**Background**

Our customer supplies equipment to electronics and pharmaceutical plants and services it on site. In Class 100 and Class 1000 rooms the floors are still cleaned by hand, and every person who enters brings in particles. The customer wants an autonomous floor cleaning robot for dry dust, to sell under its own name with a service contract.

**Goals**

- Clean a strip at least 280 mm wide per pass, at up to 1 m/s, for three hours per charge.
- Carry up to 3 kg of collected dirt.
- Return air to the room only through final filtration of class H14.
- Find its own way among tool legs, chairs and carts.
- Let the room's own staff change the dirt, filters and battery without tools, and without spilling dust.
- Cost no more than €7,000 in parts and assembly, at 800 robots a year.

**Constraints**

- At most 750 mm long, 550 mm wide and 950 mm high while driving, and at most 70 kg empty.
- It must turn on the spot in a 1,400 mm aisle.
- Floors are level, with joints and door strips up to 5 mm high.
- It must stop within 0.5 m from full speed. An emergency stop must halt every drive without relying on software.
- Staff must be able to push or pull it by hand, with up to 200 N.
- It must not build up static charge. Its outside is wiped down daily.
- It charges at the customer's existing dock. Two sprung pads, 68 mm between centres, press upward on the robot's tail at 90 mm above the floor, with about 20 N each. They supply 28.8 V and 10 A.

---

**What the room asks in numbers**

I size the drive for 73 kg: the 70 kg limit plus 3 kg of dirt, or 716 N. There are four load cases: stopping from 1 m/s, climbing a 5 mm strip, a 200 N pull on the handle, and the blower's vacuum on the dust containers.

**Axle at the back, three points on the floor**

An axle at mid-length would sweep the smallest circle. It would also need castors at both ends, and sprung drive wheels to keep their grip over strips. With the axle near the tail and two castors 410 mm ahead, the front corner sweeps a circle of about 1,210 mm, which the 1,400 mm aisle allows.

The castors are bolted under a folded steel beam that rocks 3.2° each way on a 10 mm pin. Each castor, 130 mm off the middle, can move 7 mm up or down, so a strip under one doesn't unload a drive wheel.

**Drive**

A geared motor with its own axle and bearings means more parts to buy and align. Under the cost aim I take two 140 mm hub motors, rated 4.5 N m and 12 N m peak. At 1 m/s they turn at 136 rpm.

- Stopping in 0.7 s takes 73 kg × 1.43 m/s² = 104 N, or 3.7 N m a wheel.
- A wheel that carries half the robot needs 358 N × 26 mm = 9.3 N m to climb 5 mm.

Each motor turns on its own two 6003 bearings. Its 17 mm shaft has flats, which a split aluminium block clamps over 40 mm.

**A floor bar that follows the floor**

A nozzle fixed to the chassis fails on a door strip: when the castor wheels, which trail to 380 mm ahead of the axle, climb 5 mm, a mouth at 500 mm rises 6.6 mm. So the bar rolls on its own 25 mm castors and hangs on parallel links. A rubber lip surrounds its 330 mm mouth. The rear edge wipes the floor and the front edge stands 2 mm clear. At an estimated 15 l/s, air enters at 0.015 / (0.33 × 0.002) = 23 m/s.

A self-locking 150 N screw actuator lifts the bar through a lever. With arms of 100 and 175 mm it gives 86 N at the bar, against less than 20 N of weight. A slot in the actuator's tongue leaves the bar free to ride up by itself. The links are stainless sheet, because they work beside the floor.

**One way for the dust**

Air runs from the bar through a 38 mm hose to a bag in the red box, on to a prefilter in the grey box, then through the blower and the H14 cassette. With the blower behind the H14 filter, motor dust would reach the room; ahead of it, that dust has to pass the filter. The clean air leaves through sealed ducts and hoses to a grille in each flank, not through the body.

The bag has a flap that falls shut when the blower stops, to keep the dust in while the box is lifted. The boxes are moulded polycarbonate. They, the nozzle, the docks and the filter housing with its cover are of static-dissipative grades, because dust charges what it rubs on. The boxes drain through the docks' rims, the rest through their screws. A rib lets each into only its own opening, and a switch under each proves that it is home. Relief valves limit the vacuum to 0.08 bar. That still puts 0.008 × 372 × 218 = 650 N on a box's long wall, whose stress and bending are yet to be calculated.

**A slot for the lidar**

A scanner on the lid would look over carts and chair bases. I put it in a slot at the waist, about 280 mm above the floor, so the upper body has to stand on six 20 mm posts behind the slot. A 200 N pull at the handle, 637 mm above their feet, gives 127 N m. Over the 244 mm between the outer rows that is 522 N, or 260 N on each post's M6 screws.

**A handle that isn't there while driving**

Drawn out, the handle makes the robot about 770 mm long, over the limit, so a fixed one loses. It slides 113 mm on two aluminium rods, sloped at 38°, in acetal guides. Stowed, the length is 680 mm. A pawl in each rod locks it out and takes 200 × cos 38° / 2 = 79 N. A reed switch stops the robot from driving with the handle out.

**Sheet frame, moulded skin**

A welded tube frame needs jigs and straightening. Laser-cut, folded sheet needs no tools of its own, which suits 800 a year: 3 mm steel for the tray and beams, 2 mm steel for the side frames and shelf, 2 mm aluminium for the deck. Clinch nuts replace most loose ones.

The skin is 3 mm ABS, injection moulded with its bosses, in a static-dissipative grade because plain ABS can't drain its charge. Thermoformed panels would need every boss glued on. To save moulds, all four hose docks share one mould, the lids of both boxes another, and their eight clips a third. Blocks, guides and rods are milled or sawn from bar or plate.

**Power and stopping**

The battery holds 25.6 V × 40 Ah = 1,024 Wh, which lasts 3.0 h at 340 W. The stop button, lid switch, box switches and a watchdog each drop a hard-wired relay. The driver then brakes on battery power, and the contactor opens 1.2 to 2.5 s after the stop. Bumpers block only their own direction, so the robot can back off.

Cables rise through grommets in the deck, behind the scanner's view. The lid's loom has a full turn of slack: 230 mm between its ties, where the open lid needs 190 mm. Earth straps run from the hose to the bar, the tray and the rocking beam, whose castors lead charge into the floor. The skin drains into the frame through its steel screws and ball studs. The studs' grommets are conductive rubber. The painted sheets are masked at these holes, and wherever posts, frames and hinges are screwed to them, so that paint doesn't cut off the upper body or the lid.

**Building and servicing it**

The tray gets axle blocks, posts, wheels, castor beam, floor bar and electronics, then the nose. The upper frame, with most of its air path, is built and leak-tested on a bench and set on the posts. Shells, handle, well, boxes and lid follow.

In the room, the lid opens 82° and the boxes lift straight out. The battery has one thumb screw and the H14 cover four. Skirts and side panels pull off with their ball studs.

**Check against the brief**

- Size: met; 680 × 494 × 826 mm over bumpers, stowed handle and beacon.
- Turning: met; 1,210 mm.
- Mass: planned at 55 kg; the parts add up to nearer 61 kg. The larger pack makes that 63 kg, which leaves 7 kg for brakes and feet. Under 70 kg either way, to be weighed.
- Cleaning width: met; 330 mm. Pick-up is to be tested.
- Speed: met; 1 m/s takes 136 rpm, and 150 W at 4.5 N m means 318 rpm.
- Three hours: only just reached, by a new pack run flat. An aged pack misses it. At 80% when aged, it needs 340 W × 3 h / 0.8 = 1,275 Wh, so at least 50 Ah, about 2 kg more and a longer bay. That leaves nothing over, so the 340 W must first be measured, with the current for the wheel brakes asked for below.
- 3 kg of dirt: the 2-litre bag holds it only at 1.5 kg per litre. Light dust fills it sooner, so for that the target is missed. The bag must grow to 3 kg over the dust's measured density, perhaps with its box.
- H14: the cassette is of that class, but the hose from the blower to it is under pressure, so a leak there would bypass it. To be tested, as is the room class, since air leaves each grille at about 5 m/s.
- Finding its way: to be tested.
- Strips of 5 mm: the drive wheels have the torque, but at a crawl perhaps not the grip. Pushing both castors up takes 18.7 / 32.5 = 0.58 of their load. At a friction of 0.5 that needs the centre of mass within 0.18 m of the axle. If it lies further ahead, weight must move back, the castor wheels must grow, or a run-up must be worked out and tested.
- Stopping: 0.35 m by calculation. It needs about 210 N on the drive wheels at a friction of 0.5, to be tested.
- Emergency stop: missed for the wheels. Relay and contactor are hard-wired for all drives, but the braking is left to the servo driver's own electronics, still to be tested. If those fail it drives on for up to 2.5 m and then coasts, so the relay must open the contactor at once and drop a 3.7 N m spring brake in each hub, with hand release. That takes longer hubs, and axle blocks set further inward.
- 200 N by hand: missed. The structure carries it: each rod bends with 62 N × 235 mm, or 17 MPa at its slot, and 6061-T6 yields at about 275. But if the wheels are blocked, a full backward pull at 786 mm tips the robot unless its centre of mass lies at least 0.29 m ahead of the axle, reckoned at 55 kg. To be tested. With it there, the drive wheels carry 540 N × 90 / 380 = 128 N at rest, and less in a stop, which throws load onto the castors, but stopping 55 kg needs 55 × 1.43 / 0.5 = 157 N. A full forward push against blocked castors needs the same 0.29 m behind their wheels, and 380 mm can't give both. So tail and nose need anti-tip feet, placed by the measured centre of mass.
- Service without tools: met. Freedom from spills is to be tested.
- Static: path provided, for the dissipative skin, nozzle and boxes too; resistance to be tested, on each of these parts as well, and so is the snap of the boxes' clips in that grade.
- Daily wiping: to be tested on the ABS skin with the plants' cleaning agents.
- Dock: pad positions met; the shoes lie 68 mm between centres, 90 mm above the floor. A full charge at 28.8 V, less the diode's drop, is to be tested.
- Cost: not costed; parts and assembly must be priced against the €7,000 before release. Bought hub motors, folded sheet and shared moulds serve it.

Some weak spots stay open. There is no holding brake yet, so the robot is for level floors only. The mouldings have sharp inside corners, which need radii, and their moulds steep shut-offs. Cut edges of the tray, deck, carrier and yoke need deburring by hand. The nose sensor has 0.1 mm of room, so some will need fitting until its window is widened. The control board's crystal has a long track, and must move closer to its chip.

The model that follows still lacks the larger pack and bag, the wheel brakes with their stop circuit, the anti-tip feet, and an answer to the castors' climb. Release waits for all of them.

design.py (build123d, millimetres) builds the pieces and their assembly, and ends with product, the parts list, where each made piece names the folder of its shop programs. Its other words: bodies: what moves as one, the first standing still; joins: how the copies of a body hold; joints: a tree, each at 0 in the pose drawn; stops: copies that meet at the end of a range; loops: pins that close a linkage; followers: pushed along until they touch; rolls: how it runs on the floor; springs: their two ends; cables: drawn only; order: each copy with the way it comes from, and how far; show: about six seconds of the product at work; along: threaded on before the wire is fixed; slings: cloth or cord fast to two bodies; yearly: how many are made in a year; spec: the ratings, loads, sizes and flows of such a product; drives: what moves each axis; tools: tool points with their payload. Part 1 of 6:

FILE: design.py
"""Autonomous cleanroom floor cleaner: hub-motor drive, floating suction bar, sealed dust path with an H14 filter.

The nose points to -x and the robot's left side to -y; the origin lies on the floor under the middle of the drive axle.
"""

import functools
from math import acos, atan2, cos, degrees, hypot, radians, sin, sqrt, tan

from build123d import *


SIDES = (-1, 1)  # left, right

# ---- Skin
WALL = 3  # of the mouldings
SEAM = 0.6
GLUE_GAP = 0.1  # round lights and sensors, on the diameter
DRAFT = 1
BOW_X, BOW_R = -235, 3000  # the flanks are arcs in plan, widest at this x
CORNER_R = 55
HULL = [(20, -570, 66, 245), (260, -568, 67, 245), (500, -559, 56, 233), (740, -545, 38, 214)]  # z, front, rear, half width
NECK_Z, NECK_FRONT, NECK_REAR, NECK_HALF, NECK_SLOPE = 666, -540, 32, 210, 5.5  # where the collar stands; z at its front
SHOULDER_ANGLE = 32
REAR_LAND_Z = 720.8  # a level land on the rear shell, for its gate
RIM_Z, RIM_FRONT, RIM_REAR, RIM_HALF = 762, -564, 47, 233
TOP_Z, TOP_INSET, TOP_LAND = 780, 14, 5  # the bevel round the lid
BROW_X = -468  # seam between brow and lid
SLOT_Z, SLOT_SLOPE, SLOT_TOP, SLOT_END = 255, 1.5, 307, -263  # lidar slot; z of its floor at the nose
WAIST_TIP, WAIST_HEEL = (-500, 45), (-266, 230)  # the wedge that stands in the slot
HEM_Z, CHIN_Z, CHIN_X = 33, 62, (-536, -518)
SKIRT_FRONT, SKIRT_REAR, SKIRT_TOP, SKIRT_R, ARCH_R = -407, 2, 211, 60, 82
SKIRT_TAB = (8, 170, 195)  # finger tab: x, z from, z to
FRONT_SEAM, REAR_SEAM = ((-456, 307), (-434, 650)), ((-52, 211), (-20, 717))  # (x, z)
SONAR_D, SONAR_HOLE, SONAR_L = 26, 22, 16
NOSE_SONAR = (127, 209, 36, 9)  # y, z, mouth, depth
FLANK_SONAR_X, FLANK_SONAR_Z = (-418, -67), 440
NOSE_WINDOW = (32, 104)  # side of the square, z
SHOULDER, SHOULDER_T, SOCKET, SOCKET_DEPTH = 2, 1.5, (8, 4.4), 3  # the flange and the keyed socket of a sensor
SIDE_WINDOW = (-469, 116, 40, 94)  # x, z, width, height
BUMPER_Z, BUMPER_H, BUMPER_T, BUMPER_END, BUMPER_LEAD_Y = 76, 15, 5, -509, -172
CAMERA_Z, CAMERA_MOUTH, CAMERA_FLOOR, CAMERA_WINDOW, CAMERA_SINK = 577, (102, 41), (86, 26), (80, 19), 6
LENS_Z, LENS_MOUTH, LENS_D, LENS_SINK = 614, 24, 15, 3
LIGHT_Z, LIGHT_W, LIGHT_L = 440, 7, 166
CHEEK_Y, CHEEK_BEVEL, CHEEK_Z, CHEEK_SINK, CHEEK_BLEND = 136, 16, (358, 535), 4, 35
GRILLE_X, GRILLE_Z, GRILLE_D, GRILLE_PITCH, GRILLE_HOLE = -332, 400, 90, 5.2, 2.6
GRILLE_RING = 100  # it leads the exhaust from the frame to the grille
ROOF_PLUGS, ROOF_PLUG = [(-394, s * 219) for s in SIDES], (30, 25, 7)  # in the slot's roof: head, hole, height
TAIL_LIGHT_Z, TAIL_LIGHT_H, TAIL_LIGHT_Y = 600, 10, (101, 208)
BADGE_Z, BADGE = 660, (128, 64)
DOCKING_Z, DOCKING_MOUTH, DOCKING_FLOOR, DOCKING_WINDOW, DOCKING_SINK = 599, (102, 40), (72, 18), (66, 14), 6  # the docking sensor's recess in the tail
DIMPLE_Y, DIMPLE_D = 87, 10
VENT_Z, VENT_D = 712, 4  # the small hole in the tail's shoulder
NICHE_Z, NICHE_MOUTH, NICHE_FLOOR, NICHE_X = 513, (86, 43), (70, 32), 22
DOOR_Z, DOOR_W, DOOR_H = 380, 294, 184
REAR_SLOT_Z, REAR_SLOT_X = (230, 247), 14
REAR_BUMPER_Z, REAR_BUMPER_END, REAR_BUMPER_LEAD_Y = 211, 24, -75
SCOOP_Z, SCOOP_L, SCOOP_H, SCOOP_SINK = 151, 286, 82, 24
APRON_Z, APRON_HALF = 95, 152
PORT_Z, PORT_D, PORT_X = 680, 50, 29  # where the handle's rods leave
BOSS_D, BOSS_PILOT = 8, 3.3  # for 4.2 mm thread-forming screws
NOSE_BOSSES = [(s * 170, z) for s in SIDES for z in (172, 232)]  # (y, z)
FRONT_BOSSES = [(s * 160, z) for s in SIDES for z in (335, 600)]
REAR_BOSSES = [(s * y, z) for s in SIDES for y, z in ((165, 345), (149, 555))]
APRON_BOSSES = [(s * 94, 206) for s in SIDES]
NOSE_PEGS, FRONT_PEGS, REAR_PEGS = ([(s * y, z) for s in SIDES] for y, z in ((170, 202), (160, 560), (165, 520)))
PEG_L, PEG_HOLE, BROW_PEG_HOLE = 6, 8.5, 4.5
SHRINK_PLAY = 1.5  # slots for a moulding's pegs and screws are so much longer than wide
PANEL_BOSSES = [(-425, 480), (-425, 620), (-200, 625), (-90, 490)]  # (x, z)
PANEL_TABS, PANEL_TAB = (-235, -85), (30, 10)  # they lie behind the skirts
SKIRT_BOSSES = [(-340, 122), (-230, 122), (-120, 122), (-80, 185)]
CATCH_HOLE, CATCH_NECK, CATCH_BALL, CATCH_L = 9, 4.5, 5.7, 7  # skirts and panels pull off for service: ball studs in rubber grommets
CATCH_HEAD, CATCH_HEX = 2, 2.5  # they lie between sheet and boss
RIM_T, FINGER_X, FINGER_HALF = 3, 35, 30  # the notch under the lid's free edge
BEZEL_Z, BEZEL, BEZEL_MOUTH, BEZEL_FLOOR, BEZEL_SINK, BEZEL_RISE = 704, (104, 58), (92, 46), (82, 21), 16, 9
EYE_Y, EYE_Z, EYE, EYE_MOUTH, EYE_FLOOR, EYE_D, EYE_SINK, EYE_RISE = 130, 707, (41, 50), (36, 45), (18, 19), 12, 14, 12
BEZEL_TILT, EYE_TILT = 29, 41  # on the collar's 14 degrees: the camera looks 43 down, the cliff sensors 55, at the floor 0.5 m ahead
POCKET_T, EYE_L, LENS_L, LENS_FLAT = 2, 20, 20, 8.5
CAMERA_BODY, CAMERA_EARS, CAMERA_EAR_BACK = (90, 25, 25), 120, 4
INSERT_D, INSERT_L, LID_INSERT_L = 5, 8, 6  # M4 heat-set inserts
SMALL_BOSS_D, SMALL_PILOT = 6, 2.3  # for 2.9 mm thread-forming screws
WELL_Z, WELL_TOP, WELL_FLOOR, WELL_R = 660, (-2, 198), (-26, 183), 30  # z of the floor; (rear, half width)
WELL_SCREWS = [(x, s * 172) for x in (-440, -260, -90) for s in SIDES]
LINER_Z, LINER_T = 766, 2.5
TUB = [(768.5, -452, -10, 194), (735, -449, -14, 191), (718, -440, -34, 172)]  # z, front, rear, half width
TUB_POCKET_X, TUB_POCKET_Y, TUB_CHANNEL = -372, 96, (-232, 22)
LINER_SCREWS = [(x, s * y) for x, y in ((-452, 204), (-294, 212), (-132, 210), (14, 182)) for s in SIDES]
RIM_SCREWS, RIM_CUP = [(x, s * y) for x, y in ((-455, 212), (-292, 216), (-131, 211), (15, 185)) for s in SIDES], (9, 4)  # they hold the collar; bore and depth of their cups
BUFFERS, BUFFER_RING = [(25, s * 74) for s in SIDES], 20
TUB_STEP = (-380, -323, -145, -72, 14)  # x, x, y, y, depth
USB_AT, USB, USB_PITCH = (-92, 118), (15, 8), 32
SCREEN_X, SCREEN = -162, (132, 208)
SCREEN_SCREWS = [(SCREEN_X + u * 45, s * 112) for u in SIDES for s in SIDES]
FITTING_X, FITTING_Y, DOME_X, STUD_D = -222, 175, -506, 16  # stop button (left), beacon (right), dome
LATCH_X, LATCH, LID_SWITCH, SWITCH_L = 16, (20, 30), (24, -117, 8), 22
SPINE_SCREWS = [(-432, s * 70) for s in SIDES] + [(-358, s * 140) for s in SIDES] + [(-262, s * 42) for s in SIDES]
BROW_PEGS, DOME_STUD, BROW_NOTCH = [(-508, s * 90) for s in SIDES], 28, (8, 765)  # half width and top of the notches for the open hinges' arms
DOOR_PIN_D, DOOR_PIN_IN, DOOR_PIN_UP, KEEPER_Y, KEEPER_PITCH = 6, 7.6, 16, 152.5, 14
DOOR_RIB, DOOR_ARM, DOOR_SWING = 16, 41, 90  # side ribs and their stop arms, from the pins
DOOR_MAGNET_Z, MAGNET_D, MAGNET_H = 452, 10, 3
ROCKER, ROCKER_Y, SOCKET_D, SOCKET_Y = (19, 13), -16, 16, 17

# ---- Wheels: 5.5 inch hub servos
WHEEL_D, WHEEL_W, WHEEL_Y = 140, 60, 198
AXLE_Z = WHEEL_D / 2
RIM_R, COVER_Z, DOME_R, DOME_Z, HUB_R, HUB_Z, COVER_SCREW_R = 59, 27, 48, 38, 31, 44, 54.5
SHAFT_D, SHAFT_FLATS, SHAFT_BORE, SHAFT_END = 17, 14, 9, -98
STATOR_R, STATOR_W, AIR_GAP, MAGNET_T = 48, 30, 0.6, 3
HUB_BEARING, HUB_BEARING_Z = (17, 35, 10), (-30, 22)  # 6003
BLOCK_L, BLOCK_Y, BLOCK_STEP, CAP_L, CAP_T = 70, (114, 154), 30, 46, 16  # the block's lower end is stepped down to the cap's length
BLOCK_BOLTS, CAP_BOLTS = (48, 20), (30, 20)

# ---- Frame
THICK, THIN, COVER_T = 3, 2, 1.5  # its sheets; each is bent with an inside radius of one thickness
BLIND_THREADS = {4: (3.3, 12, 16), 6: (5, 16, 21), 8: (6.8, 20, 26)}  # tap drill, depth of the thread and of the hole
THREAD_SINK, LEAD_IN = 0.4, 1
CLEARANCE = {3: 3.4, 4: 4.5, 5: 5.5, 6: 6.6, 8: 9}
CLINCH, CLINCH_BODY = {4: 5.4, 5: 6.4}, {4: 7.9, 5: 8.7}  # self-clinching nuts: the hole in the sheet, the body
TRAY_Z, TRAY_FRONT, TRAY_REAR, TRAY_HALF, TRAY_HEM, HEM_X = 146, -553, 32, 215, 104, (-455, -100)
TRAY_TOP = TRAY_Z + THICK
TRAY_EAR, EARTH_AT = (37, 111, 159), (-475, 75)  # the ears over the axle blocks: x, y from, y to
DECK_Z, DECK_REAR = 308, 24
DECK_TOP = DECK_Z + THIN
POST, POST_L, POSTS = 20, DECK_Z - TRAY_TOP, [(x, s * 177) for x in (-245, -55, -1) for s in SIDES]  # two stand by each axle block
FRAME_FRONT, FRAME_REAR, FRAME_HALF, FRAME_TOP = -524, 26, 190, WELL_Z - WALL
DECK_SCREWS = [(x, s * 177) for x in (-420, -150) for s in SIDES]
SHELF_Z, SHELF_X, SHELF_HEM, SHELF_SCREWS = 468, (-440, -74), 443, [(x, 452) for x in (-415, -275, -100)]
BEAM_X, BEAM_TOP, BEAM_HALF, BEAM_TOE = -490, 757, 188, -511  # the hinge beam; x of its rear face and of its feet's front
BEAM_SCREWS = [(x, s * y) for x, y in ((-504, 173), (-474, 176)) for s in SIDES]
TRAY_CABLE_HOLES, GROMMET, DECK_GROMMET = [(0, s * 84) for s in SIDES], (20, 15), (40, 32)  # hole, bore
BEAM_CABLE_HOLE, LOOM_HOLE, LOOM_D, ACCESS_D = (-85, 678), (-425, -75), 14, 9
COIL_X, COIL_R, COIL_Z, LANE = -450, 25, (674, 698), 4.5  # the turn of slack in the lid's loom
DECK_CABLE_HOLES = [(-445, -30), (-445, 30), (-380, -65), (-380, 0), (-240, -30), (-115, 10)]
HOSE_WINDOW = (-494, 84, 60)
BACKING_Z, BACKING_GAP, BACKING_WEB, BACKING_BACK = 81, 0.6, (165, 66), (-527, 140)  # the bumper beam: its underside; room to the nose; half width and foot of its web; x and half width of its rear edge
BACKING_ARM_X, BACKING_ARM_Z, BACKING_SCREWS = (-553, -490, -365), (105, 135), [(x, 120) for x in (-440, -375)]  # its arms lie inside the tray's hems: their front, the end of their bend, their tail

# ---- Front castors on their rocking beam
CASTOR_X, CASTOR_Y, CASTOR_D, CASTOR_W, CASTOR_H, CASTOR_TRAIL = -410, 130, 75, 25, 100, 30
CASTOR_PLATE, CASTOR_HOLES = (77, 67, 2.5), (61.5, 51.5)
ROCKER_W, ROCKER_HALF, ROCKER_TOP, PIVOT_Z, PIVOT_D, ROCK = 84, 184, (134, 117), 120, 10, 3.2  # its top in the middle and at the ends
ROCKER_STOP_Y, ROCKER_STOP_D, ROCKER_STOP_H, ROCKER_STUD = 173, 20, 30, 15
BUSH_FLANGE, BUSH_PRESS, PLAY, SIDE_PLAY = 1, 0.04, 0.2, 0.5  # side play: between bent pieces
YOKE_END, YOKE_LOW, YOKE_WINDOW = 190, (106, 132), (96, 62, 130)  # its ears in the middle and at the ends; y, length, width
YOKE_SCREWS = [(CASTOR_X + u * 24, s * y) for y in (14, 180) for u in SIDES for s in SIDES]

# ---- Floor bar
BAR_UP = 6  # the bar stands parked, this far over the floor
CARRIER_Z, CARRIER_X, CARRIER_NOSE = 43, (-554, -527), 12
CARRIER_TOP, CARRIER_FLANGE = 57, (178, 160)  # its upturned front: half widths at the bend and at the top
ROLLER_X, ROLLER_Y, ROLLER_D, ROLLER_W, ROLLER_TRAIL = -542, 198, 25, 17, 9
ROLLER_Z = BAR_UP + ROLLER_D / 2
NOZZLE_Z, NOZZLE_TOP, NOZZLE_HALF, NOZZLE_X, NOZZLE_END, NOZZLE_WALL = 14, 29, 171, (-547, -468), (-541, -519), 2.5
NOZZLE_SCREWS = [(-537, s * 97) for s in SIDES]
MOUTH_TIP, MOUTH_X, MOUTH_Z, MOUTH_T = (-530, 159, 6), (-521, -474.5), 15, 1.7  # the rib that carries the lip: x, y and radius of its tips; its front and rear
LIP_T, LIP_BASE, LIP_TOP, LIP_GRIP = 1.2, 13.5, 22, 0.1
LIP_GAP, LIP_PRESS = 2, 1  # with the rollers down, the front edge stands so far over the floor, and the rear edge is bent back by so much
SPIGOT_X, SPIGOT_TOP = -497, 72
BAR_PIN_X, BAR_PIN_Z, HANGER_PIN_X, HANGER_PIN_Z, LINK_GAP = -510, 60, -335, 38, 22  # the lower pins
LINK_W, LEVER_BOSS, LUG_Y, PIN_D, PIN_GRIP = 14, 24, 52, 6, 7.9
LINK_WEB, LINK_DROP = (-128, -25), 18  # the web that joins both lower links, from their rear pins
HANGER_SCREWS = [(HANGER_PIN_X + u * 14 + 6, s * 32) for u in SIDES for s in SIDES]
TAIL_X, PUSH_L, BRIDGE_Z, LIFT_STROKE = -235, 36, 80, (-6.3, 11.5)  # the bar goes from 5 under the floor's level to 26 over it
ACTUATOR_AT, TONGUE_T = (TAIL_X, 49.5), 4  # over the lever's right arm
ACTUATOR_D, ACTUATOR_Z, ACTUATOR_EARS = 32, (112, 232), 50

# ---- Air path
HOSE_BORE, HOSE_D, HOSE_R, HOSE_Z, BEND_Z = 38, 44, 55, 188, 340
SPIGOT_R = (HOSE_BORE / 2 + 0.3, HOSE_BORE / 2)  # at root and tip: the hose is stretched over it
BOX_X, BOX_Y, BOX_L, BOX_W, BOX_R, BOX_WALL = -223, 111, 372, 86, 12, 3.5
BOX_WEB_X, BOX_WEB_H, BOX_WEB_T = -12, 160, (4.4, 1.6)  # it props the walls against the vacuum; root and top
BOX_KEY, BOX_KEY_Y, BOX_KEY_Z = (3, 4), 20, 630  # width and height of the rib, outboard of the middle, that lets a box only into its own opening, one way round
BOX_SWITCHES = [(-241, s * BOX_Y) for s in SIDES]  # in the shelf, under the boxes
BOX_WAIST, BOX_DISH, VALVE_X, VALVE_D = (290, 5), (110, 48, 4), 128, 16  # length and depth; the fingers' room under the strap
BOX_Z, BOX_RIM_Z, BOX_FLANGE, BOX_TOP, BOX_SEAL = 474.5, 693, 4.5, 709, 2
PORT_PITCH, PORT_BORE, PORT_H = 146, 33, 22
FILL_X, BAG, PREFILTER = 12, (178, 68, 206), (170, 60, 170)  # their middles lie so far behind the port
COLLAR_Z, RISER_D, RISER_H, FLAP_T, FLAP_AT, FLAP_SWING = 6, 37, 150, 1.5, (-30, 151.5), 80
CLIP_PITCH, CLIP_L, STRAP_PITCH, STRAP_PAD = 240, 40, 158, (34, 32, 0.6)
CLIP_PIVOT, CLIP_PIN, CLIP_EAR, CLIP_TAB, CLIP_FLARE, CLIP_PLAY = (10, -3.2), 3, 3, 18, (6, 2), 0.3  # the pivot lies so far over the seal's middle, and inside the flanges' edge
CLIP_GAP, CLIP_T, CLIP_OFF, CLIP_REACH, CLIP_THROAT = 2 * WALL + BOX_SEAL, 1.5, 1, 3.75, 2.8  # its back stands off the flanges; its jaw reaches under the box's
CLIP_BARBS, CLIP_BARB_L, CLIP_BARB_H, CLIP_BARB, CLIP_GROOVE = (-10, 10), 6, 0.35, (-2.25, -2.05, -1.45), (-2.3, 1.7, 0.8)  # crest and foot of the barbs; middle, width and depth of their groove
CLIP_WINDOW, CLIP_RAMP = 2, (0.9, 0.7)  # the windows' height; the lead-in on the box's flange
GUARD_T, GUARD_Z = 2, 672  # the ribs beside each clip
DOCK_RIM, DOCK_SCREWS, DOCK_SPIGOT = 58, 72, 26
DOCKS = [(BOX_X + u * PORT_PITCH / 2, s * BOX_Y) for u in SIDES for s in SIDES]
BLOWER_D, BLOWER_Z, BLOWER_FEET, OUTLET_X, OUTLET_END, OUTLET_Z, INLET_Y = 116, (325, 410), 44, -160, -28, 385, 30
FILTER, FILTER_Z, FILTER_X, FILTER_SEAL = (230, 130, 70), 385, 30, 3.5  # x of its outer face
FILTER_BOW = (14, 53, 10.5)  # the cassette's pull handle: width, half span and height inside
PRESSURE_AT, PRESSURE, PRESSURE_NOSE = (-25, 420), (18, 20), (8, 10)  # the sensor in the plenum's wall: (y, z), body, thread
PLENUM_X, HOUSING_SCREWS, THUMB_SCREWS = -66, [(s * 152, z) for s in SIDES for z in (372, 450)], [(s * 127, FILTER_Z + u * 56) for s in SIDES for u in SIDES]
COVER, COVER_DEPTH, COVER_RIBS = (280, 151), 17, (220, 118)  # it turns the filtered air into the side ducts; its ribs press the filter's frame
DUCT, DUCT_Y, DUCT_X, DUCT_AT, DUCT_END = (13, 90), 127, -14, (143, 415), -40  # the side ducts, their middle and floor; (y, z) and x of their spigots
EXHAUST_Y, EXHAUST_Z, EXHAUST_X, ELBOW_ANGLE, ELBOW_L, ELBOW_PITCH = 160, 435, (-60, -110), 34, 42, 56

# ---- Battery
BATTERY_X, BATTERY_L, BATTERY_W, BATTERY_Z, BATTERY_TOP, BOW = -302, 232, 110, 446, 667, (84, 26, 8)
CRADLE_SCREWS = [(x, s * 70) for x in (-395, -223) for s in SIDES]
PLUG_X, PLUG, PLUG_FLOAT, BATTERY_PLAY = -385, (36, 20, 14), 1.5, 0.5  # the steel round the pack takes its knocks, not the plug
KNOB_AT, BATTERY_EAR, BATTERY_POST = (-150, 56), (-190, -140, 40, 62, 5), 12  # the pack's ear is screwed down: x, x, y, y, thickness

# ---- Handle; s runs along the rods from ROD_AT
ROD_Y, ROD_W, ROD_H, ROD_ANGLE, ROD_AT = 175, 25, 16, 38, (32, 678)
GRIP, GRIP_S, GRIP_WALL, GRIP_PLUG, HANDLE_TRAVEL = 35, 62, 2.5, 2, 113
ROD_END_S, STOP_S, DETENT_S, GUIDE_S, GUIDE_SCREW_S = -305, -255, -182, (-235, -60), (-220, -85)
GUIDE_W, GUIDE_T, GUIDE_SCREW_UP = 40, 30, 14
LOCK_T, LOCK_PIN, LOCK_PIN_PRESS, LOCK_PIVOT, LOCK_BOSS = 5, (4, 24), 0.02, (-60, -2.5), 10  # a pawl in each rod locks the handle out
LOCK_BAR, LOCK_NOSE, LOCK_OVERTRAVEL, LOCK_TRIGGER = (-6, 1), 6, 2, (36, 0.8)  # its edges; its nose, which is clear of the guide so far before the stop; its trigger's end, proud of the rod
LOCK_SLOT, LOCK_ROOF, LOCK_WINDOW, LOCK_SWING = (-175, 39, 5.5), 5, -115.5, (-0.5, 4)  # its slot in the rod's underside, which is open at the top as far as the window's end
LOCK_SPRING_S, LOCK_SPRING, LOCK_SPRING_FREE, LOCK_SPRING_SEAT = 0, (4, 0.4, 6.5), 15, 4.5  # outside, wire, fitted length
REED_S, REED_Y, REED, REED_GAP, REED_MAGNET = -110, 7, (8, 25), 0.5, (6, 3)  # the switch under the left rod that tells that the handle is stowed

# ---- Lid hinges: seven pivots (x, z), as shut
HINGE_Y, HINGE_LINK_W, HINGE_LAYER, HINGE_PIN, HINGE_SWING = 130, 10, 6, 4, 90  # the arms' swing opens the lid by 82 degrees, so that boxes and battery lift straight out
ARM_ROOT, STAY_ROOT, CROSS, ARM_TIP, LEG_TIP, LEG_ROOT, TIE_ROOT = (-467, 750), (-466, 722.5), (-418, 732.5), (-382, 730), (-397.5, 720), (-458, 749), (-419, 746.5)
HINGE_BASE_SCREWS, HINGE_LEAF_SCREWS = [(19, z) for z in (716, 742)], [(x, -19) for x in (-447, -405)]  # offsets across from HINGE_Y
STAY_OPEN = 60.6  # where the stay points when it meets the heel of its base
STRUT_D, STRUT_ROD, STRUT_EYE, STRUT_NECK, STRUT_TUBE, STRUT_STROKE, STRUT_OUT = 15, 6, 6, 16, 180, 150, 365  # gas spring 6/15-150
FORK_W, FORK_H, FORK_FOOT, FORK_HOLES = STRUT_EYE + 0.6, 24, (26, 38), (13, 27)
STRUT_FOOT, STRUT_HEAD = (BEAM_X + FORK_H, 702), (-250, LINER_Z + LINER_T - FORK_H)

# ---- Sensors and electronics
LIDAR_X, LIDAR_BASE, LIDAR_D, LIDAR_Z, LIDAR_HOLES = -526, 50, 43, (228, 257, 304), 36
REAR_LIDAR_X, REAR_LIDAR_BASE, REAR_LIDAR_Z, REAR_LIDAR_HOLES = 40, 38, (212, 229, 246), 28
COMPUTER_AT, COMPUTER, DRIVER_AT, DRIVER = (-436, -96), (130, 104, 48), (-72, 12), (97, 130, 31)
CONTROL_AT, CONTROL_BOARD, POWER_AT, POWER_BOARD, BOARD_T, BOARD_LIFT, BOARD_EDGE = (-288, -110), (110, 90), (-160, -118), (110, 80), 1.6, 10, 5
BOARD_R, BOARD_HOLE = 3, 3.2
CONTACTOR_AT, CONTACTOR = (-172, 8), (44, 44, 50)
FUSE_AT, FUSE, FUSE_STUDS, DIODE_AT, DIODE, DIODE_PITCH = (-160, 178), (70, 44, 24), (16, 22), (-85, 135), (40, 22, 18), 12  # behind the right skirt
CONTROL_PLUGS = [(x, y) for y in (-35, 35) for x in (-36, -18, 0, 18, 36)] + [(x, y) for x in (-47, 47) for y in (-15, 15)] + [(47, 0)]
POWER_PLUGS = [(x, y) for y in (-30, 30) for x in (-30, 0, 30)]
EAR = 7  # from a unit's side to its fixing screws
SPEAKER_AT, SPEAKER = (-510, 135), (30, 64, 16)  # under the tray
CONTACT_X, CONTACT_Y, CONTACT_BLOCK = 14, 34, (28, 124, 53)
CONTACT_W, CONTACT_T, CONTACT_LEG, CONTACT_RAMP, CONTACT_SCREW_UP, CONTACT_PITCH = 40, 3, 44, 12, 22, 24
TERMINAL_UP, TERMINAL_POCKET, SPRING_WASHER = 36, (9, 5), (4.1, 7.6, 0.9)  # each shoe's terminal has a nut of its own, which lies free in a pocket of the block
TERMINAL_T, TERMINAL_L, TERMINAL_R = 0.8, 12, 2.2


# ==== Shared features

def across_x(x):
    """Sketch plane at x with (y, z) coordinates; it extrudes toward +x."""
    return Plane.YZ.offset(x)


def toward_front(x):
    """As across_x, but it extrudes toward -x; for what is symmetric about y = 0."""
    return Plane((x, 0, 0), (0, -1, 0), (-1, 0, 0))


def across_y(y):
    """Sketch plane at y with (x, z) coordinates; it extrudes toward -y."""
    return Plane.XZ.offset(-y)


def level(z):
    return Plane.XY.offset(z)


def xz(spot, y=0):
    return (spot[0], y, spot[1])


def block(xs, ys, zs, mode=Mode.ADD):
    """A box between two x, two y and two z, in the part that is being built."""
    with Locations((sum(xs) / 2, sum(ys) / 2, sum(zs) / 2)):
        Box(abs(xs[1] - xs[0]), abs(ys[1] - ys[0]), abs(zs[1] - zs[0]), mode=mode)


def outline(points):
    """A face from corners (u, v) or (u, v, radius)."""
    with BuildSketch() as sketch:
        corners = [p[:2] for p in points]
        turn = sum(a[0] * b[1] - a[1] * b[0] for a, b in zip(corners, corners[1:] + corners[:1]))
        Polygon(*(corners if turn > 0 else corners[::-1]), align=None)
        for u, v, r in (p for p in points if len(p) == 3):
            fillet(sketch.vertices().sort_by_distance((u, v, 0))[0], r)
    return sketch.face()


def prism(plane, points, depth):
    with BuildPart() as part:
        extrude(plane * outline(points), depth, dir=plane.z_dir)
    return part.part


def both_sides(points):
    """The half outline (u, v) and its mirror image in v."""
    return [*points, *((p[0], -p[1], *p[2:]) for p in reversed(points))]


def oblong(width, height, r=None):
    """A circle, a slot or a rounded rectangle."""
    with BuildSketch() as sketch:
        if r:
            RectangleRounded(width, height, r)
        elif width == height:
            Circle(width / 2)
        else:
            SlotOverall(max(width, height), min(width, height), rotation=0 if width > height else 90)
    return sketch.face()


def dish(plane, mouth, floor, sink, inset=0, r=None):
    """A recess under the plane, with sloping walls; inset gives the same recess as seen from inside the wall."""
    slopes = [(m - f) / 2 / sink for m, f in zip(mouth, floor)]
    with BuildPart() as part:
        for depth in (-8, sink + inset):
            grow = [2 * (inset * hypot(1, k) - depth * k) for k in slopes]
            with BuildSketch(plane.offset(-depth)):
                add(oblong(mouth[0] + grow[0], mouth[1] + grow[1], r and r + inset))
        loft(ruled=True)
    return part.part


def bosses(plane, spots, reach, skin, d=BOSS_D, pilot=BOSS_PILOT, deepest=60):
    """Screw bosses that stand from the plane to the wall of skin(inset), cored down to that wall."""
    taper = reach * tan(radians(0.6))
    with BuildPart() as posts:
        with Locations(plane), Locations(*spots):
            Cone(d / 2, d / 2 + taper, reach, align=(Align.CENTER, Align.CENTER, Align.MIN))
        add(skin(WALL / 2), mode=Mode.INTERSECT)
        for spot in spots:
            start = plane.from_local_coords(spot)
            depth = min(deepest, *((p - start).length for p, _ in skin(WALL).find_intersection_points(Axis(start, plane.z_dir)) if (p - start).dot(plane.z_dir) > 0))
            with Locations(plane), Locations(spot):
                Cone(pilot / 2 + 0.05, pilot / 2 + 0.05 - depth * tan(radians(0.55)), depth + 0.8, align=(Align.CENTER, Align.CENTER, Align.MIN), mode=Mode.SUBTRACT)
    return posts.part


def pegs(plane, spots, reach, skin):
    """Cored pilots with a lead-in; they stand through the frame, and bring the bosses in line with their screws."""
    with BuildPart() as pilots:
        add(bosses(plane.offset(-PEG_L), spots, reach + PEG_L, skin))
        chamfer([e for e in pilots.edges().filter_by(GeomType.CIRCLE) if abs(e.radius - BOSS_D / 2) < 0.01], LEAD_IN)
    return pilots.solids()


# ==== The outer body

def ring(front, rear, half, inset=0):
    """The body's outline in plan: straight ends, bowed flanks, round corners."""
    front, rear, half, r, bow = front + inset, rear - inset, half - inset, CORNER_R - inset, BOW_R - inset
    with BuildSketch() as sketch:
        with BuildLine():
            ends = []
            for x, cx in ((front, front + r), (rear, rear - r)):
                cy = half - bow + sqrt((bow - r) ** 2 - (cx - BOW_X) ** 2)
                out = bow / (bow - r)
                ends.append(((x, cy), (BOW_X + (cx - BOW_X) * out, half - bow + (cy - half + bow) * out)))
            (a, b), (d, c) = ends
            a2, b2, c2, d2 = ((x, -y) for x, y in (a, b, c, d))
            Line(a, a2)
            RadiusArc(a2, b2, -r)
            RadiusArc(b2, c2, -bow)
            RadiusArc(c2, d2, -r)
            Line(d2, d)
            RadiusArc(d, c, -r)
            RadiusArc(c, b, -bow)
            RadiusArc(b, a, -r)
        make_face()
    return sketch.face()


def hull_at(z):
    """Front, rear and half width of the body at height z."""
    def weight(row):
        w = 1
        for other in HULL:
            w *= 1 if other is row else (z - other[0]) / (row[0] - other[0])
        return w
    return [sum(weight(row) * row[k] for row in HULL) for k in (1, 2, 3)]


def face_plane(z, way, y=0):
    """Plane that touches the front (way -1) or the rear (way 1) at height z and looks along x."""
    return Plane((hull_at(z)[way > 0], y, z), (0, way, 0), (way, 0, 0))


def flank_y(x, z):
    return hull_at(z)[2] - BOW_R + sqrt(BOW_R ** 2 - (x - BOW_X) ** 2)


NECK = Plane((0, 0, NECK_Z - NECK_FRONT * tan(radians(NECK_SLOPE))), (cos(radians(NECK_SLOPE)), 0, sin(radians(NECK_SLOPE))), (-sin(radians(NECK_SLOPE)), 0, cos(radians(NECK_SLOPE))))


def neck_ring(inset, lift=0):
    stretch = 1 / cos(radians(NECK_SLOPE))
    return NECK.offset(lift) * ring(NECK_FRONT * stretch, NECK_REAR * stretch, NECK_HALF, inset)


@functools.cache
def trunk(inset=0):
    with BuildPart() as part:
        loft([level(z) * ring(front, rear, half, inset) for z, front, rear, half in HULL])
    return part.part


@functools.cache
def hull(inset=0):
    """The trunk with the bevelled shoulder under the collar."""
    lean, sunk = tan(radians(SHOULDER_ANGLE)), inset / cos(radians(SHOULDER_ANGLE))
    with BuildPart() as part:
        loft([neck_ring(sunk + 8 * lean, 8), neck_ring(sunk - 70 * lean, -70), neck_ring(sunk - 200, -760)], ruled=True)
        add(trunk(inset), mode=Mode.INTERSECT)
    return part.part


@functools.cache
def above_neck():
    with BuildPart() as part:
        with Locations(NECK):
            Box(2000, 1000, 300, align=(Align.CENTER, Align.CENTER, Align.MIN))
    return part.part


def on_seam(seam, z, gap=0):
    (x0, z0), (x1, z1) = seam
    return (x0 + (x1 - x0) * (z - z0) / (z1 - z0) + gap, z)


def folded(plane, path, width, t):
    """A bent strip along the middle line path, from the plane over width; its bends have an inside radius of t."""
    points = [Vector(*p) for p in path]
    ways = [(b - a).normalized() for a, b in zip(points, points[1:])]
    edges = []
    for side in SIDES:
        edge = []
        for p, a, b in zip(points, ways[:1] + ways, ways + ways[-1:]):
            q = p + Vector(-a.Y - b.Y, a.X + b.X) * (side * t / 2 / (1 + a.dot(b)))
            turn = a.cross(b).Z * side
            edge.append((q.X, q.Y) if abs(turn) < 1e-9 else (q.X, q.Y, t if turn > 0 else 2 * t))
        edges += edge[::side]
    return prism(plane, edges, width)


def drill(plane, spots, d, depth):
    """Holes from the plane along its normal, in the part that is being built."""
    with Locations(plane), Locations(*spots):
        Cylinder(d / 2, abs(depth), align=(Align.CENTER, Align.CENTER, Align.MIN if depth > 0 else Align.MAX), mode=Mode.SUBTRACT)


def slots(plane, spots, width, depth, rotation=0):
    """As drill, but drawn out along the plane's x, or turned from it, to take up a moulding's shrinkage."""
    with BuildSketch(plane) as sketch:
        with Locations(*spots):
            SlotCenterToCenter(SHRINK_PLAY, width, rotation=rotation)
    extrude(sketch.sketch, depth, dir=plane.z_dir, mode=Mode.SUBTRACT)


def rod(d, z0, z1, mode=Mode.ADD):
    """A cylinder on the z axis, in the part that is being built."""
    with Locations((0, 0, (z0 + z1) / 2)):
        Cylinder(d / 2, abs(z1 - z0), mode=mode)


def turned(profile):
    """A body of revolution about z from corners (r, z) or (r, z, radius)."""
    with BuildPart() as part:
        revolve(Plane.XZ * outline(profile), Axis.Z)
    return part.part


def bar(points, width):
    """A link's outline through its pivots."""
    with BuildSketch() as sketch:
        for a, b in zip(points, points[1:]):
            with Locations(((a[0] + b[0]) / 2, (a[1] + b[1]) / 2)):
                SlotCenterToCenter(hypot(b[0] - a[0], b[1] - a[1]), width, rotation=degrees(atan2(b[1] - a[1], b[0] - a[0])))
    return sketch.face()


def taper(a, root, b, tip):
    """An arm's outline from a round root at a to a round tip at b."""
    heading, spread = atan2(b[1] - a[1], b[0] - a[0]), acos((root - tip) / 2 / hypot(b[0] - a[0], b[1] - a[1]))
    with BuildSketch() as sketch:
        for spot, d in ((a, root), (b, tip)):
            with Locations(spot):
                Circle(d / 2)
        add(outline([(u + d / 2 * cos(heading + s * spread), v + d / 2 * sin(heading + s * spread)) for (u, v), d, s in ((a, root, -1), (b, tip, -1), (b, tip, 1), (a, root, 1))]))
    return sketch.face()


def corners(centre, size, edge=0):
    return [(centre[0] + u * (size[0] / 2 - edge), centre[1] + v * (size[1] / 2 - edge)) for u in SIDES for v in SIDES]


def ears(centre, size, pair=False):
    """Where a unit of that size is screwed down: beside its two sides along x, or, as a pair, beyond its two ends in x."""
    if pair:
        return [(centre[0] + u * (size[0] / 2 + EAR), centre[1]) for u in SIDES]
    return corners(centre, (size[0] - 4 * EAR, size[1] + 2 * EAR))


# ==== Shells

def slot_floor(x):
    return SLOT_Z + (x - HULL[0][1]) * tan(radians(SLOT_SLOPE))


@functools.cache
def nose_skin(inset):
    (tip_x, tip_y), (heel_x, heel_y) = WAIST_TIP, WAIST_HEEL
    slant = inset * tan(atan2(heel_x - tip_x, heel_y - tip_y) / 2)
    with BuildPart() as slot:
        add(prism(level(200), both_sides([(-700, 300), (heel_x + inset, 300), (heel_x + inset, heel_y - slant), (tip_x + inset, tip_y - slant)]), 600))
        add(prism(across_y(310), [(-710, slot_floor(-710) - inset), (0, slot_floor(0) - inset), (0, 100), (-710, 100)], 620), mode=Mode.SUBTRACT)
    with BuildPart() as skin:
        add(trunk(inset))
        add(slot.part, mode=Mode.SUBTRACT)
        if inset < WALL:
            brink = [e for e in skin.edges() if all(abs(p.Z - slot_floor(p.X) + inset) < 0.01 and p.X < heel_x + inset + 0.1 for p in (e @ 0, e @ 1)) and hypot((e @ 0.5).X + 250, (e @ 0.5).Y) > 270]
            fillet(brink, WALL - inset)
        y, z, mouth, sink = NOSE_SONAR
        for s in SIDES:
            add(dish(face_plane(z, -1, s * y), (mouth, mouth), (SONAR_D + 1, SONAR_D + 1), sink, inset), mode=Mode.SUBTRACT)
    return skin.part


def nose_rear_trim():
    """What lies behind the nose's rear edge, round the skirts' corners."""
    edge, top = SKIRT_FRONT - SEAM, SKIRT_TOP + SEAM
    return prism(across_y(400), [(edge, -100), (edge, top, SKIRT_R + SEAM), (SLOT_END + SEAM, top + 1.5), (SLOT_END + SEAM, 900), (300, 900), (300, -100)], 800)


def nose_front_trim():
    """What lies under the chin and the hem, and above the wedge."""
    lower = prism(across_y(400), [(-800, CHIN_Z + 3), (CHIN_X[0], CHIN_Z, 10), (CHIN_X[0] + 6, HEM_Z + 1, 14), (SKIRT_FRONT + 10, HEM_Z - 0.4), (SKIRT_FRONT + 10, -100), (-800, -100)], 800)
    upper = prism(across_y(400), [(-800, SLOT_TOP - 7), (-200, SLOT_TOP), (-200, 900), (-800, 900)], 800)
    return [lower, upper]


def lidar_gap():
    """The lidar stands through the slot's floor and the tip of the wedge."""
    half = LIDAR_BASE / 2 + 1
    return prism(level(245), both_sides([(LIDAR_X - half, half), (WAIST_TIP[0] + 10, half + 1)]), 80)


def flank_plane(x, z, s):
    """Plane that touches the flank on side s; its x runs level, its z points out."""
    turn, lean = (x - BOW_X) / BOW_R, flank_y(x, z - 0.5) - flank_y(x, z + 0.5)
    return Plane((x, s * flank_y(x, z), z), (-s, turn, 0), (turn, s, lean))


def side_window_holes():
    x, z, width, height = SIDE_WINDOW
    with BuildPart() as holes:
        for s in SIDES:
            extrude(Plane((x + 0.1, s * (flank_y(x, z) - 7), z), (1, 0, 0), (0, s, 0)) * oblong(width + 0.1, height + 0.1, 3), 80)
    return holes.solids()


def make_nose():
    with BuildPart() as nose:
        add(nose_skin(0))
        add(nose_skin(WALL), mode=Mode.SUBTRACT)
        add([nose_rear_trim(), *nose_front_trim()], mode=Mode.SUBTRACT)
        add(bosses(toward_front(TRAY_FRONT), NOSE_BOSSES, 30, trunk))
        add(pegs(toward_front(TRAY_FRONT), NOSE_PEGS, 30, trunk))
        add([lidar_gap(), *side_window_holes()], mode=Mode.SUBTRACT)
        with BuildSketch(across_x(-550)):
            with Locations(*[(s * NOSE_SONAR[0], NOSE_SONAR[1]) for s in SIDES]):
                Circle(SONAR_HOLE / 2)
            with Locations((BUMPER_LEAD_Y, BUMPER_Z)):
                Circle(2.5)
            with Locations((0, NOSE_WINDOW[1])):
                RectangleRounded(NOSE_WINDOW[0], NOSE_WINDOW[0], 3)
        extrude(amount=-30, mode=Mode.SUBTRACT)
    return nose.part


def cheek(s, inset):
    """The shallow panel sunk into each front corner."""
    (low, high), reach = CHEEK_Z, 110
    middle = (low + high) / 2
    lean = (hull_at(high)[0] - hull_at(low)[0]) / (high - low)
    plane = Plane((hull_at(middle)[0], s * CHEEK_Y, middle), (0, s, 0), (-1, 0, lean))
    with BuildPart() as part:
        for depth in (-CHEEK_SINK, CHEEK_SINK):
            step, half = CHEEK_BEVEL * depth / CHEEK_SINK, (high - low) / 2
            with BuildSketch(plane.offset(-depth - inset)):
                add(outline(both_sides([(step, half - step * 0.6), (reach, half + (reach - step) * 0.55 - step * 0.6)])))
        loft(ruled=True)
        extrude(part.faces().sort_by(Axis((0, 0, 0), plane.z_dir))[-1], 15)
    return part.part


@functools.cache
def front_skin(inset):
    with BuildPart() as skin:
        add(hull(inset))
        add([cheek(s, inset) for s in SIDES], mode=Mode.SUBTRACT)
        for s in SIDES:  # each cheek runs out smoothly into its corner
            corner = [e for e in skin.edges() if (e @ 0.5).X < NECK_FRONT and CHEEK_Z[0] < (e @ 0.5).Z < CHEEK_Z[1]]
            fillet(max(corner, key=lambda e: s * (e @ 0.5).Y), CHEEK_BLEND - inset)
        add(dish(face_plane(CAMERA_Z, -1), CAMERA_MOUTH, CAMERA_FLOOR, CAMERA_SINK, inset), mode=Mode.SUBTRACT)
        add(dish(face_plane(LENS_Z, -1), (LENS_MOUTH,) * 2, (LENS_D + 3,) * 2, LENS_SINK, inset), mode=Mode.SUBTRACT)
    return skin.part


def front_rear_trim():
    return prism(across_y(400), [on_seam(FRONT_SEAM, 0), (200, 0), (200, 900), on_seam(FRONT_SEAM, 900)], 800)


def front_lower_trim():
    return prism(across_y(400), [(-800, SLOT_TOP + 4), (-400, SLOT_TOP - 0.5), (-400, 0), (-800, 0)], 800)


CAMERA_PLANE = face_plane(CAMERA_Z, -1).offset(-CAMERA_SINK - WALL)
LENS_PLANE = face_plane(LENS_Z, -1).offset(-LENS_SINK)


def make_front_shell():
    with BuildPart() as shell:
        add(front_skin(0))
        add(front_skin(WALL), mode=Mode.SUBTRACT)
        add([front_rear_trim(), front_lower_trim(), above_neck()], mode=Mode.SUBTRACT)
        add(bosses(toward_front(FRAME_FRONT), FRONT_BOSSES, 50, hull))
        add(pegs(toward_front(FRAME_FRONT), FRONT_PEGS, 50, hull))
        with Locations(LENS_PLANE), Locations((0, -LENS_FLAT - 0.9, -WALL - 0.5)):  # the ledge that clocks the colour camera
            Box(8, 1.6, 3)
        add(bosses(toward_front(CAMERA_PLANE.origin.X + CAMERA_EAR_BACK), [(s * CAMERA_EARS / 2, CAMERA_Z) for s in SIDES], 20, hull, SMALL_BOSS_D, SMALL_PILOT))
        with BuildSketch(across_x(-540)):
            with Locations((0, CAMERA_Z)):
                SlotOverall(*CAMERA_WINDOW)
            with Locations((0, LENS_Z)):
                Circle(LENS_D / 2)
            with Locations((0, LIGHT_Z)):
                RectangleRounded(LIGHT_W, LIGHT_L, 2)
        extrude(amount=-40, mode=Mode.SUBTRACT)
    return shell.part


def panel_outline():
    edge = SLOT_END + 2 * SEAM
    return [on_seam(FRONT_SEAM, SLOT_TOP, SEAM), (edge, SLOT_TOP), (edge, SKIRT_TOP + SEAM), on_seam(REAR_SEAM, SKIRT_TOP + SEAM, -SEAM), on_seam(REAR_SEAM, 800, -SEAM), on_seam(FRONT_SEAM, 800, SEAM)]


def grille_spots():
    rise, count = GRILLE_PITCH * sqrt(3) / 2, int(GRILLE_D / GRILLE_PITCH)
    grid = [((i + j % 2 / 2) * GRILLE_PITCH, j * rise) for i in range(-count, count) for j in range(-count, count)]
    return [(GRILLE_X + u, GRILLE_Z + v) for u, v in grid if hypot(u, v) < GRILLE_D / 2]


def panel_tabs():
    width, drop = PANEL_TAB
    with BuildPart() as tabs:
        for x in PANEL_TABS:
            y, top = flank_y(x - width / 2 * (x > BOW_X), SKIRT_TOP), SKIRT_TOP + SEAM
            back = flank_y(x + width / 2, SKIRT_TOP) - WALL - 0.3
            add(prism(across_x(x - width / 2), [(2.5 - y, top + 9), (2.5 - y, top), (-back, top - 0.1), (-back, top - drop + 1), (1 - back, top - drop), (2.2 - back, top - drop), (2.2 - back, top + 3)], width))
    return tabs.solids()

def grille_ring():
    """It stands from the panel to the seal on the side frame"""
    r, reach = GRILLE_RING / 2, 50
    ease = reach * tan(radians(0.55))
    with BuildPart() as part:
        with Locations(across_y(-FRAME_HALF - FILTER_SEAL)), Locations((GRILLE_X, GRILLE_Z)):
            add(turned([(r - 0.8, 0), (r + 0.8, 0), (r + 0.8 + ease, reach), (r - 0.8 - ease, reach)]))
        add(trunk(WALL / 2), mode=Mode.INTERSECT)
    return part.part


def sonar_seat(x, s):
    return Plane((x, s * flank_y(x, FLANK_SONAR_Z), FLANK_SONAR_Z), (1, 0, 0), (0, s, 0))


@functools.cache
def make_left_panel():
    with BuildPart() as panel:
        add(hull())
        add(hull(WALL), mode=Mode.SUBTRACT)
        add(prism(across_y(-150), panel_outline(), 150), mode=Mode.INTERSECT)
        add(above_neck(), mode=Mode.SUBTRACT)
        add(bosses(across_y(-FRAME_HALF - CATCH_HEAD - CATCH_HEX), PANEL_BOSSES, 60, trunk))
        add(grille_ring())
        add(panel_tabs())
        for x in FLANK_SONAR_X:  # upright seats for the sonars
            with Locations(sonar_seat(x, -1)):
                Cylinder(SONAR_D / 2 + 2, WALL, align=(Align.CENTER, Align.CENTER, Align.MAX))
                Cylinder(SONAR_D / 2 + 2, 5, align=(Align.CENTER, Align.CENTER, Align.MIN), mode=Mode.SUBTRACT)
            drill(sonar_seat(x, -1).offset(-WALL), [(0, 0)], SONAR_D, -5)
        with BuildSketch(across_y(-215)):
            with Locations(*[(x, FLANK_SONAR_Z) for x in FLANK_SONAR_X]):
                Circle(SONAR_HOLE / 2)
            with Locations(*grille_spots()):
                Circle(GRILLE_HOLE / 2)
        extrude(amount=40, mode=Mode.SUBTRACT)
    return panel.part


def make_right_panel():
    with BuildPart() as panel:
        add(mirror(make_left_panel(), Plane.XZ, mode=Mode.PRIVATE))
    return panel.part


@functools.cache
def make_left_skirt():
    tab_x, tab_low, tab_high = SKIRT_TAB
    with BuildPart() as skirt:
        with BuildSketch(across_y(-200)):
            add(outline([(SKIRT_FRONT, HEM_Z), (-ARCH_R, HEM_Z, 5), (-ARCH_R, AXLE_Z + ARCH_R, ARCH_R - 1), (SKIRT_REAR, AXLE_Z + ARCH_R), (SKIRT_REAR, tab_low - 3), (tab_x, tab_low, 2),
                         (tab_x, tab_high, 2), (SKIRT_REAR, tab_high + 3), (SKIRT_REAR, SKIRT_TOP, 2), (SKIRT_FRONT, SKIRT_TOP, SKIRT_R)]))
        extrude(amount=60)
        add(trunk(), mode=Mode.INTERSECT)
        add(trunk(WALL), mode=Mode.SUBTRACT)
        add(bosses(across_y(-TRAY_HALF - CATCH_HEAD - CATCH_HEX), SKIRT_BOSSES, 40, trunk))
    return skirt.part


def make_right_skirt():
    with BuildPart() as skirt:
        add(mirror(make_left_skirt(), Plane.XZ, mode=Mode.PRIVATE))
    return skirt.part


def scoop(inset):
    """The long hand recess in the apron."""
    r = (SCOOP_H ** 2 / 4 + SCOOP_SINK ** 2) / (2 * SCOOP_SINK)
    with BuildPart() as part:
        with BuildSketch(Plane((hull_at(SCOOP_Z)[1] + r - SCOOP_SINK, 0, SCOOP_Z), (0, 1, 0), (0, 0, 1))):
            SlotCenterToCenter(SCOOP_L - SCOOP_H, 2 * (r + inset))
            split(bisect_by=Plane.XZ)
        revolve(axis=Axis((hull_at(SCOOP_Z)[1] + r - SCOOP_SINK, 0, SCOOP_Z), (0, 1, 0)))
    return part.part


@functools.cache
def rear_skin(inset):
    low, high = REAR_SLOT_Z
    badge = face_plane(BADGE_Z, 1)
    with BuildPart() as skin:
        add(hull(inset))
        add(prism(across_y(300), [(REAR_SLOT_X - inset, low - inset + 0.5), (100, low - inset - 0.5), (100, high + inset + 0.5), (REAR_SLOT_X - inset, high + inset - 0.5)], 600), mode=Mode.SUBTRACT)
        add(scoop(inset), mode=Mode.SUBTRACT)
        add(dish(face_plane(DOCKING_Z, 1), DOCKING_MOUTH, DOCKING_FLOOR, DOCKING_SINK, inset), mode=Mode.SUBTRACT)
        add(dish(face_plane(NICHE_Z, 1), NICHE_MOUTH, NICHE_FLOOR, hull_at(NICHE_Z)[1] - NICHE_X, inset, 2), mode=Mode.SUBTRACT)
        for s in SIDES:
            add(dish(Plane((PORT_X + 14, s * ROD_Y, PORT_Z), (0, 1, 0), (1, 0, 0)), (PORT_D,) * 2, (PORT_D - 4,) * 2, 14, inset), mode=Mode.SUBTRACT)
        if inset == 0:
            tilted = Plane(badge.origin, (0, 1, 0), (1, 0, hull_at(BADGE_Z - 0.5)[1] - hull_at(BADGE_Z + 0.5)[1]))
            add(dish(tilted, BADGE, (BADGE[0] - 3, BADGE[1] - 3), 1), mode=Mode.SUBTRACT)
            for s in SIDES:
                add(dish(tilted.shift_origin(tilted.origin + Vector(0, s * DIMPLE_Y, 0)), (DIMPLE_D,) * 2, (DIMPLE_D - 2,) * 2, 1), mode=Mode.SUBTRACT)
    return skin.part


def rear_front_trim():
    """What lies ahead of the rear shell: the side panels and the skirts with their tabs."""
    tab_x, tab_low, tab_high = SKIRT_TAB
    edge, top = SKIRT_REAR + SEAM, SKIRT_TOP + SEAM
    return prism(across_y(400), [(-700, 0), (edge, 0), (edge, tab_low - 5), (tab_x + 2, tab_low - 2), (tab_x + 2, tab_high + 2), (edge, tab_high + 5), (edge, top), on_seam(REAR_SEAM, top + 0.6), on_seam(REAR_SEAM, 900), (-700, 900)], 800)


def rear_lower_trim():
    """What lies under the apron and round the wheels."""
    lean = Plane((0, 0, 0), (0, 1, 0), (1, 0, tan(radians(DRAFT))))
    top = AXLE_Z + ARCH_R
    with BuildPart() as part:
        with BuildSketch(lean.offset(-100)):
            add(outline([(y, z, *r) for z, y, *r in both_sides([(-50, 400), (top, 400), (top, APRON_HALF + 4, 22), (APRON_Z - 1, APRON_HALF, 4)])]))
        extrude(amount=300)
    return part.part


def rear_lidar_gap():
    half = REAR_LIDAR_BASE / 2 + 1
    return prism(level(REAR_SLOT_Z[0] - 5), both_sides([(0, half + 1), (REAR_LIDAR_X + half, half)]), REAR_SLOT_Z[1] - REAR_SLOT_Z[0] + 10)


def rod_z(x):
    return ROD_AT[1] + (x - ROD_AT[0]) * tan(radians(ROD_ANGLE))


DOOR_AXIS_Z = DOOR_Z - DOOR_H / 2 + DOOR_PIN_UP
DOOR_AXIS_X = round(hull_at(DOOR_AXIS_Z)[1] - DOOR_PIN_IN, 1)
KEEPER_X = DOOR_AXIS_X - DOOR_PIN_D / 2 - PLAY
KEEPER_SCREWS = [(s * KEEPER_Y, DOOR_AXIS_Z + u * KEEPER_PITCH / 2) for s in SIDES for u in SIDES]


def make_rear_shell():
    with BuildPart() as shell:
        add(rear_skin(0))
        add(rear_skin(WALL), mode=Mode.SUBTRACT)
        add([rear_front_trim(), rear_lower_trim(), above_neck(), rear_lidar_gap()], mode=Mode.SUBTRACT)
        split(bisect_by=level(REAR_LAND_Z), keep=Keep.BOTTOM)
        add(bosses(across_x(FRAME_REAR), REAR_BOSSES, 50, hull))
        add(bosses(across_x(TRAY_REAR), APRON_BOSSES, 50, hull))
        add(pegs(across_x(FRAME_REAR), REAR_PEGS, 50, hull))
        # The door's pins lie in saddles between two bosses, under a keeper
        add(bosses(across_x(KEEPER_X), KEEPER_SCREWS, 12, hull, SMALL_BOSS_D + 0.4, SMALL_PILOT))
        for s in SIDES:
            block((KEEPER_X, DOOR_AXIS_X + DOOR_PIN_IN - 2), (s * (DOOR_W / 2 + 2 * SEAM), s * (KEEPER_Y - 1.8)), (DOOR_AXIS_Z - KEEPER_PITCH / 2 - 1, DOOR_AXIS_Z + KEEPER_PITCH / 2 + 1))
            extrude(across_y(s * KEEPER_Y + 5) * bar([(KEEPER_X - 5, DOOR_AXIS_Z), (DOOR_AXIS_X, DOOR_AXIS_Z)], DOOR_PIN_D + 2 * PLAY), 10, mode=Mode.SUBTRACT)
        with BuildSketch(across_x(0)):
            with Locations((0, DOOR_Z - SEAM)):
                RectangleRounded(DOOR_W + 2 * SEAM, DOOR_H + 4 * SEAM, 3)
            with Locations((0, DOOR_Z + DOOR_H / 2)):  # finger notch
                SlotOverall(26, 14)
            with Locations((0, DOCKING_Z)):
                SlotOverall(*DOCKING_WINDOW)
            with Locations((ROCKER_Y, NICHE_Z)):
                Rectangle(*ROCKER)
            with Locations((REAR_BUMPER_LEAD_Y, REAR_BUMPER_Z)):
                Circle(2.5)
            with Locations((0, VENT_Z)):
                Circle(VENT_D / 2)
            with Locations((SOCKET_Y, NICHE_Z)):
                Circle(SOCKET_D / 2 + 0.1)
            for s in SIDES:
                with Locations((s * sum(TAIL_LIGHT_Y) / 2, TAIL_LIGHT_Z)):
                    SlotOverall(TAIL_LIGHT_Y[1] - TAIL_LIGHT_Y[0], TAIL_LIGHT_H)
                with Locations((s * ROD_Y, rod_z(PORT_X - WALL / 2))):
                    Rectangle(ROD_W + 1.6, ROD_H / cos(radians(ROD_ANGLE)) + WALL + 1)
        extrude(amount=80, mode=Mode.SUBTRACT)
    return shell.part


DOOR_ARM_X = DOOR_AXIS_X + DOOR_PIN_IN - WALL - SEAM


def door_sides(width, way):
    """A slab of that width at the door's face, which narrows (way -1) or widens (way 1) inward by the mould's draft."""
    with BuildPart() as slab:
        loft([Plane((DOOR_AXIS_X + DOOR_PIN_IN - depth, 0, DOOR_Z), (0, 1, 0), (1, 0, 0)) * oblong(width + way * depth / 50, 2 * DOOR_H, 1) for depth in (-10, 40)], ruled=True)
    return slab.part


def door_ribs():
    """They stiffen the door's sides; their lower ends swing up under the deck, and stop the door level"""
    x, z, low, high, face = DOOR_AXIS_X, DOOR_AXIS_Z, DOOR_Z - DOOR_H / 2, DOOR_Z + DOOR_H / 2 - 6, DOOR_AXIS_X + DOOR_AXIS_Z - DECK_Z
    with BuildPart() as ribs:
        add(prism(across_y(DOOR_W), [(DOOR_ARM_X, z - DOOR_ARM), (DOOR_ARM_X, low), (x + 20, low), (x + 20, high), (x - 7, high), (x - DOOR_RIB, z + 10, 20), (x - DOOR_RIB, z - 6, 10), (face, z - DOOR_ARM + 8), (face, z - DOOR_ARM)], 2 * DOOR_W))
        add(trunk(WALL / 2), mode=Mode.INTERSECT)
        add(door_sides(DOOR_W - 2 * WALL, 1), mode=Mode.SUBTRACT)
    return ribs.solids()


def make_rear_door():
    with BuildPart() as door:
        with BuildSketch(across_x(40)):
            with Locations((0, DOOR_Z)):
                RectangleRounded(DOOR_W + 0.2, DOOR_H, 2.5)
        extrude(amount=40)
        add(trunk(), mode=Mode.INTERSECT)
        add(trunk(WALL), mode=Mode.SUBTRACT)
        add(door_ribs())
        add(door_sides(DOOR_W, -1), mode=Mode.INTERSECT)
        for s in SIDES:  # hinge pins
            with Locations(across_y(s * (DOOR_W / 2 + 3))), Locations((DOOR_AXIS_X, DOOR_AXIS_Z)):
                Cylinder(DOOR_PIN_D / 2, 9)
        with BuildSketch(across_x(DOOR_MAGNET_X)):  # cup for the magnet
            with Locations((0, DOOR_MAGNET_Z)):
                Circle(MAGNET_D / 2 + 1.8)
        extrude(amount=MAGNET_H + 1.8, taper=-DRAFT)
        with BuildSketch(across_x(DOOR_MAGNET_X)):
            with Locations((0, DOOR_MAGNET_Z)):
                Circle(MAGNET_D / 2 + 0.05)
        extrude(amount=MAGNET_H, mode=Mode.SUBTRACT)
    return door.part


def finger_notch(inset):
    return prism(Plane((0, 0, 700), (1, 0, -0.02), (0.02, 0, 1)), both_sides([(FINGER_X - 1 - inset, FINGER_HALF - 8 + inset / 2), (FINGER_X + 29 - inset, FINGER_HALF + 14 + inset * 1.2)]), 90)


@functools.cache
def collar_skin(inset):
    with BuildPart() as skin:
        loft([neck_ring(inset * 1.05, SEAM), level(RIM_Z) * ring(RIM_FRONT, RIM_REAR, RIM_HALF, inset * 1.08)], ruled=True)
        add(finger_notch(inset), mode=Mode.SUBTRACT)
    return skin.part


def brow_plane(y, z):
    """Plane on the collar's overhanging front; its y points up."""
    lean = (RIM_FRONT - NECK_FRONT) / (RIM_Z - NECK_Z)
    return Plane((NECK_FRONT + (z - NECK_Z) * lean, y, z), (0, -1, 0), (-1, 0, lean))


def collar_openings():
    """They run along x, the way in which the mould's slides draw."""
    tilt = atan2(NECK_FRONT - RIM_FRONT, RIM_Z - NECK_Z)
    with BuildPart() as holes:
        for y, z, (width, height) in [(0, BEZEL_Z, BEZEL)] + [(s * EYE_Y, EYE_Z, EYE) for s in SIDES]:
            mouth = brow_plane(y, z + WALL / 2 * sin(tilt)) * oblong(width, height + WALL * tan(tilt))
            extrude(Pos(5, 0, 0) * mouth, 90, dir=(-1, 0, 0))
    return holes.solids()


CUP_Z = RIM_Z - RIM_CUP[1]


def make_collar():
    """It hangs on the well's rim, a seam's width over the shells."""
    with BuildPart() as collar:
        add(collar_skin(0))
        add(collar_skin(WALL), mode=Mode.SUBTRACT)
        split(bisect_by=level(RIM_Z - RIM_T), keep=Keep.BOTTOM)
        add(bosses(Plane((0, 0, CUP_Z - POCKET_T), (1, 0, 0), (0, 0, -1)), RIM_SCREWS, 70, collar_skin, deepest=38))
        add(collar_openings(), mode=Mode.SUBTRACT)
    return collar.part


def sight(sink, rise, tilt):
    """The floor of a bezel's pocket, as seen from the collar's face; its normal is the sensor's line of sight."""
    return Pos(0, rise, -sink) * Rot(tilt, 0, 0)


BEZEL_SIGHT, EYE_SIGHT = sight(BEZEL_SINK, BEZEL_RISE, BEZEL_TILT), sight(EYE_SINK, EYE_RISE, EYE_TILT)
BEZEL_FACE = Plane(BEZEL_SIGHT.inverse())
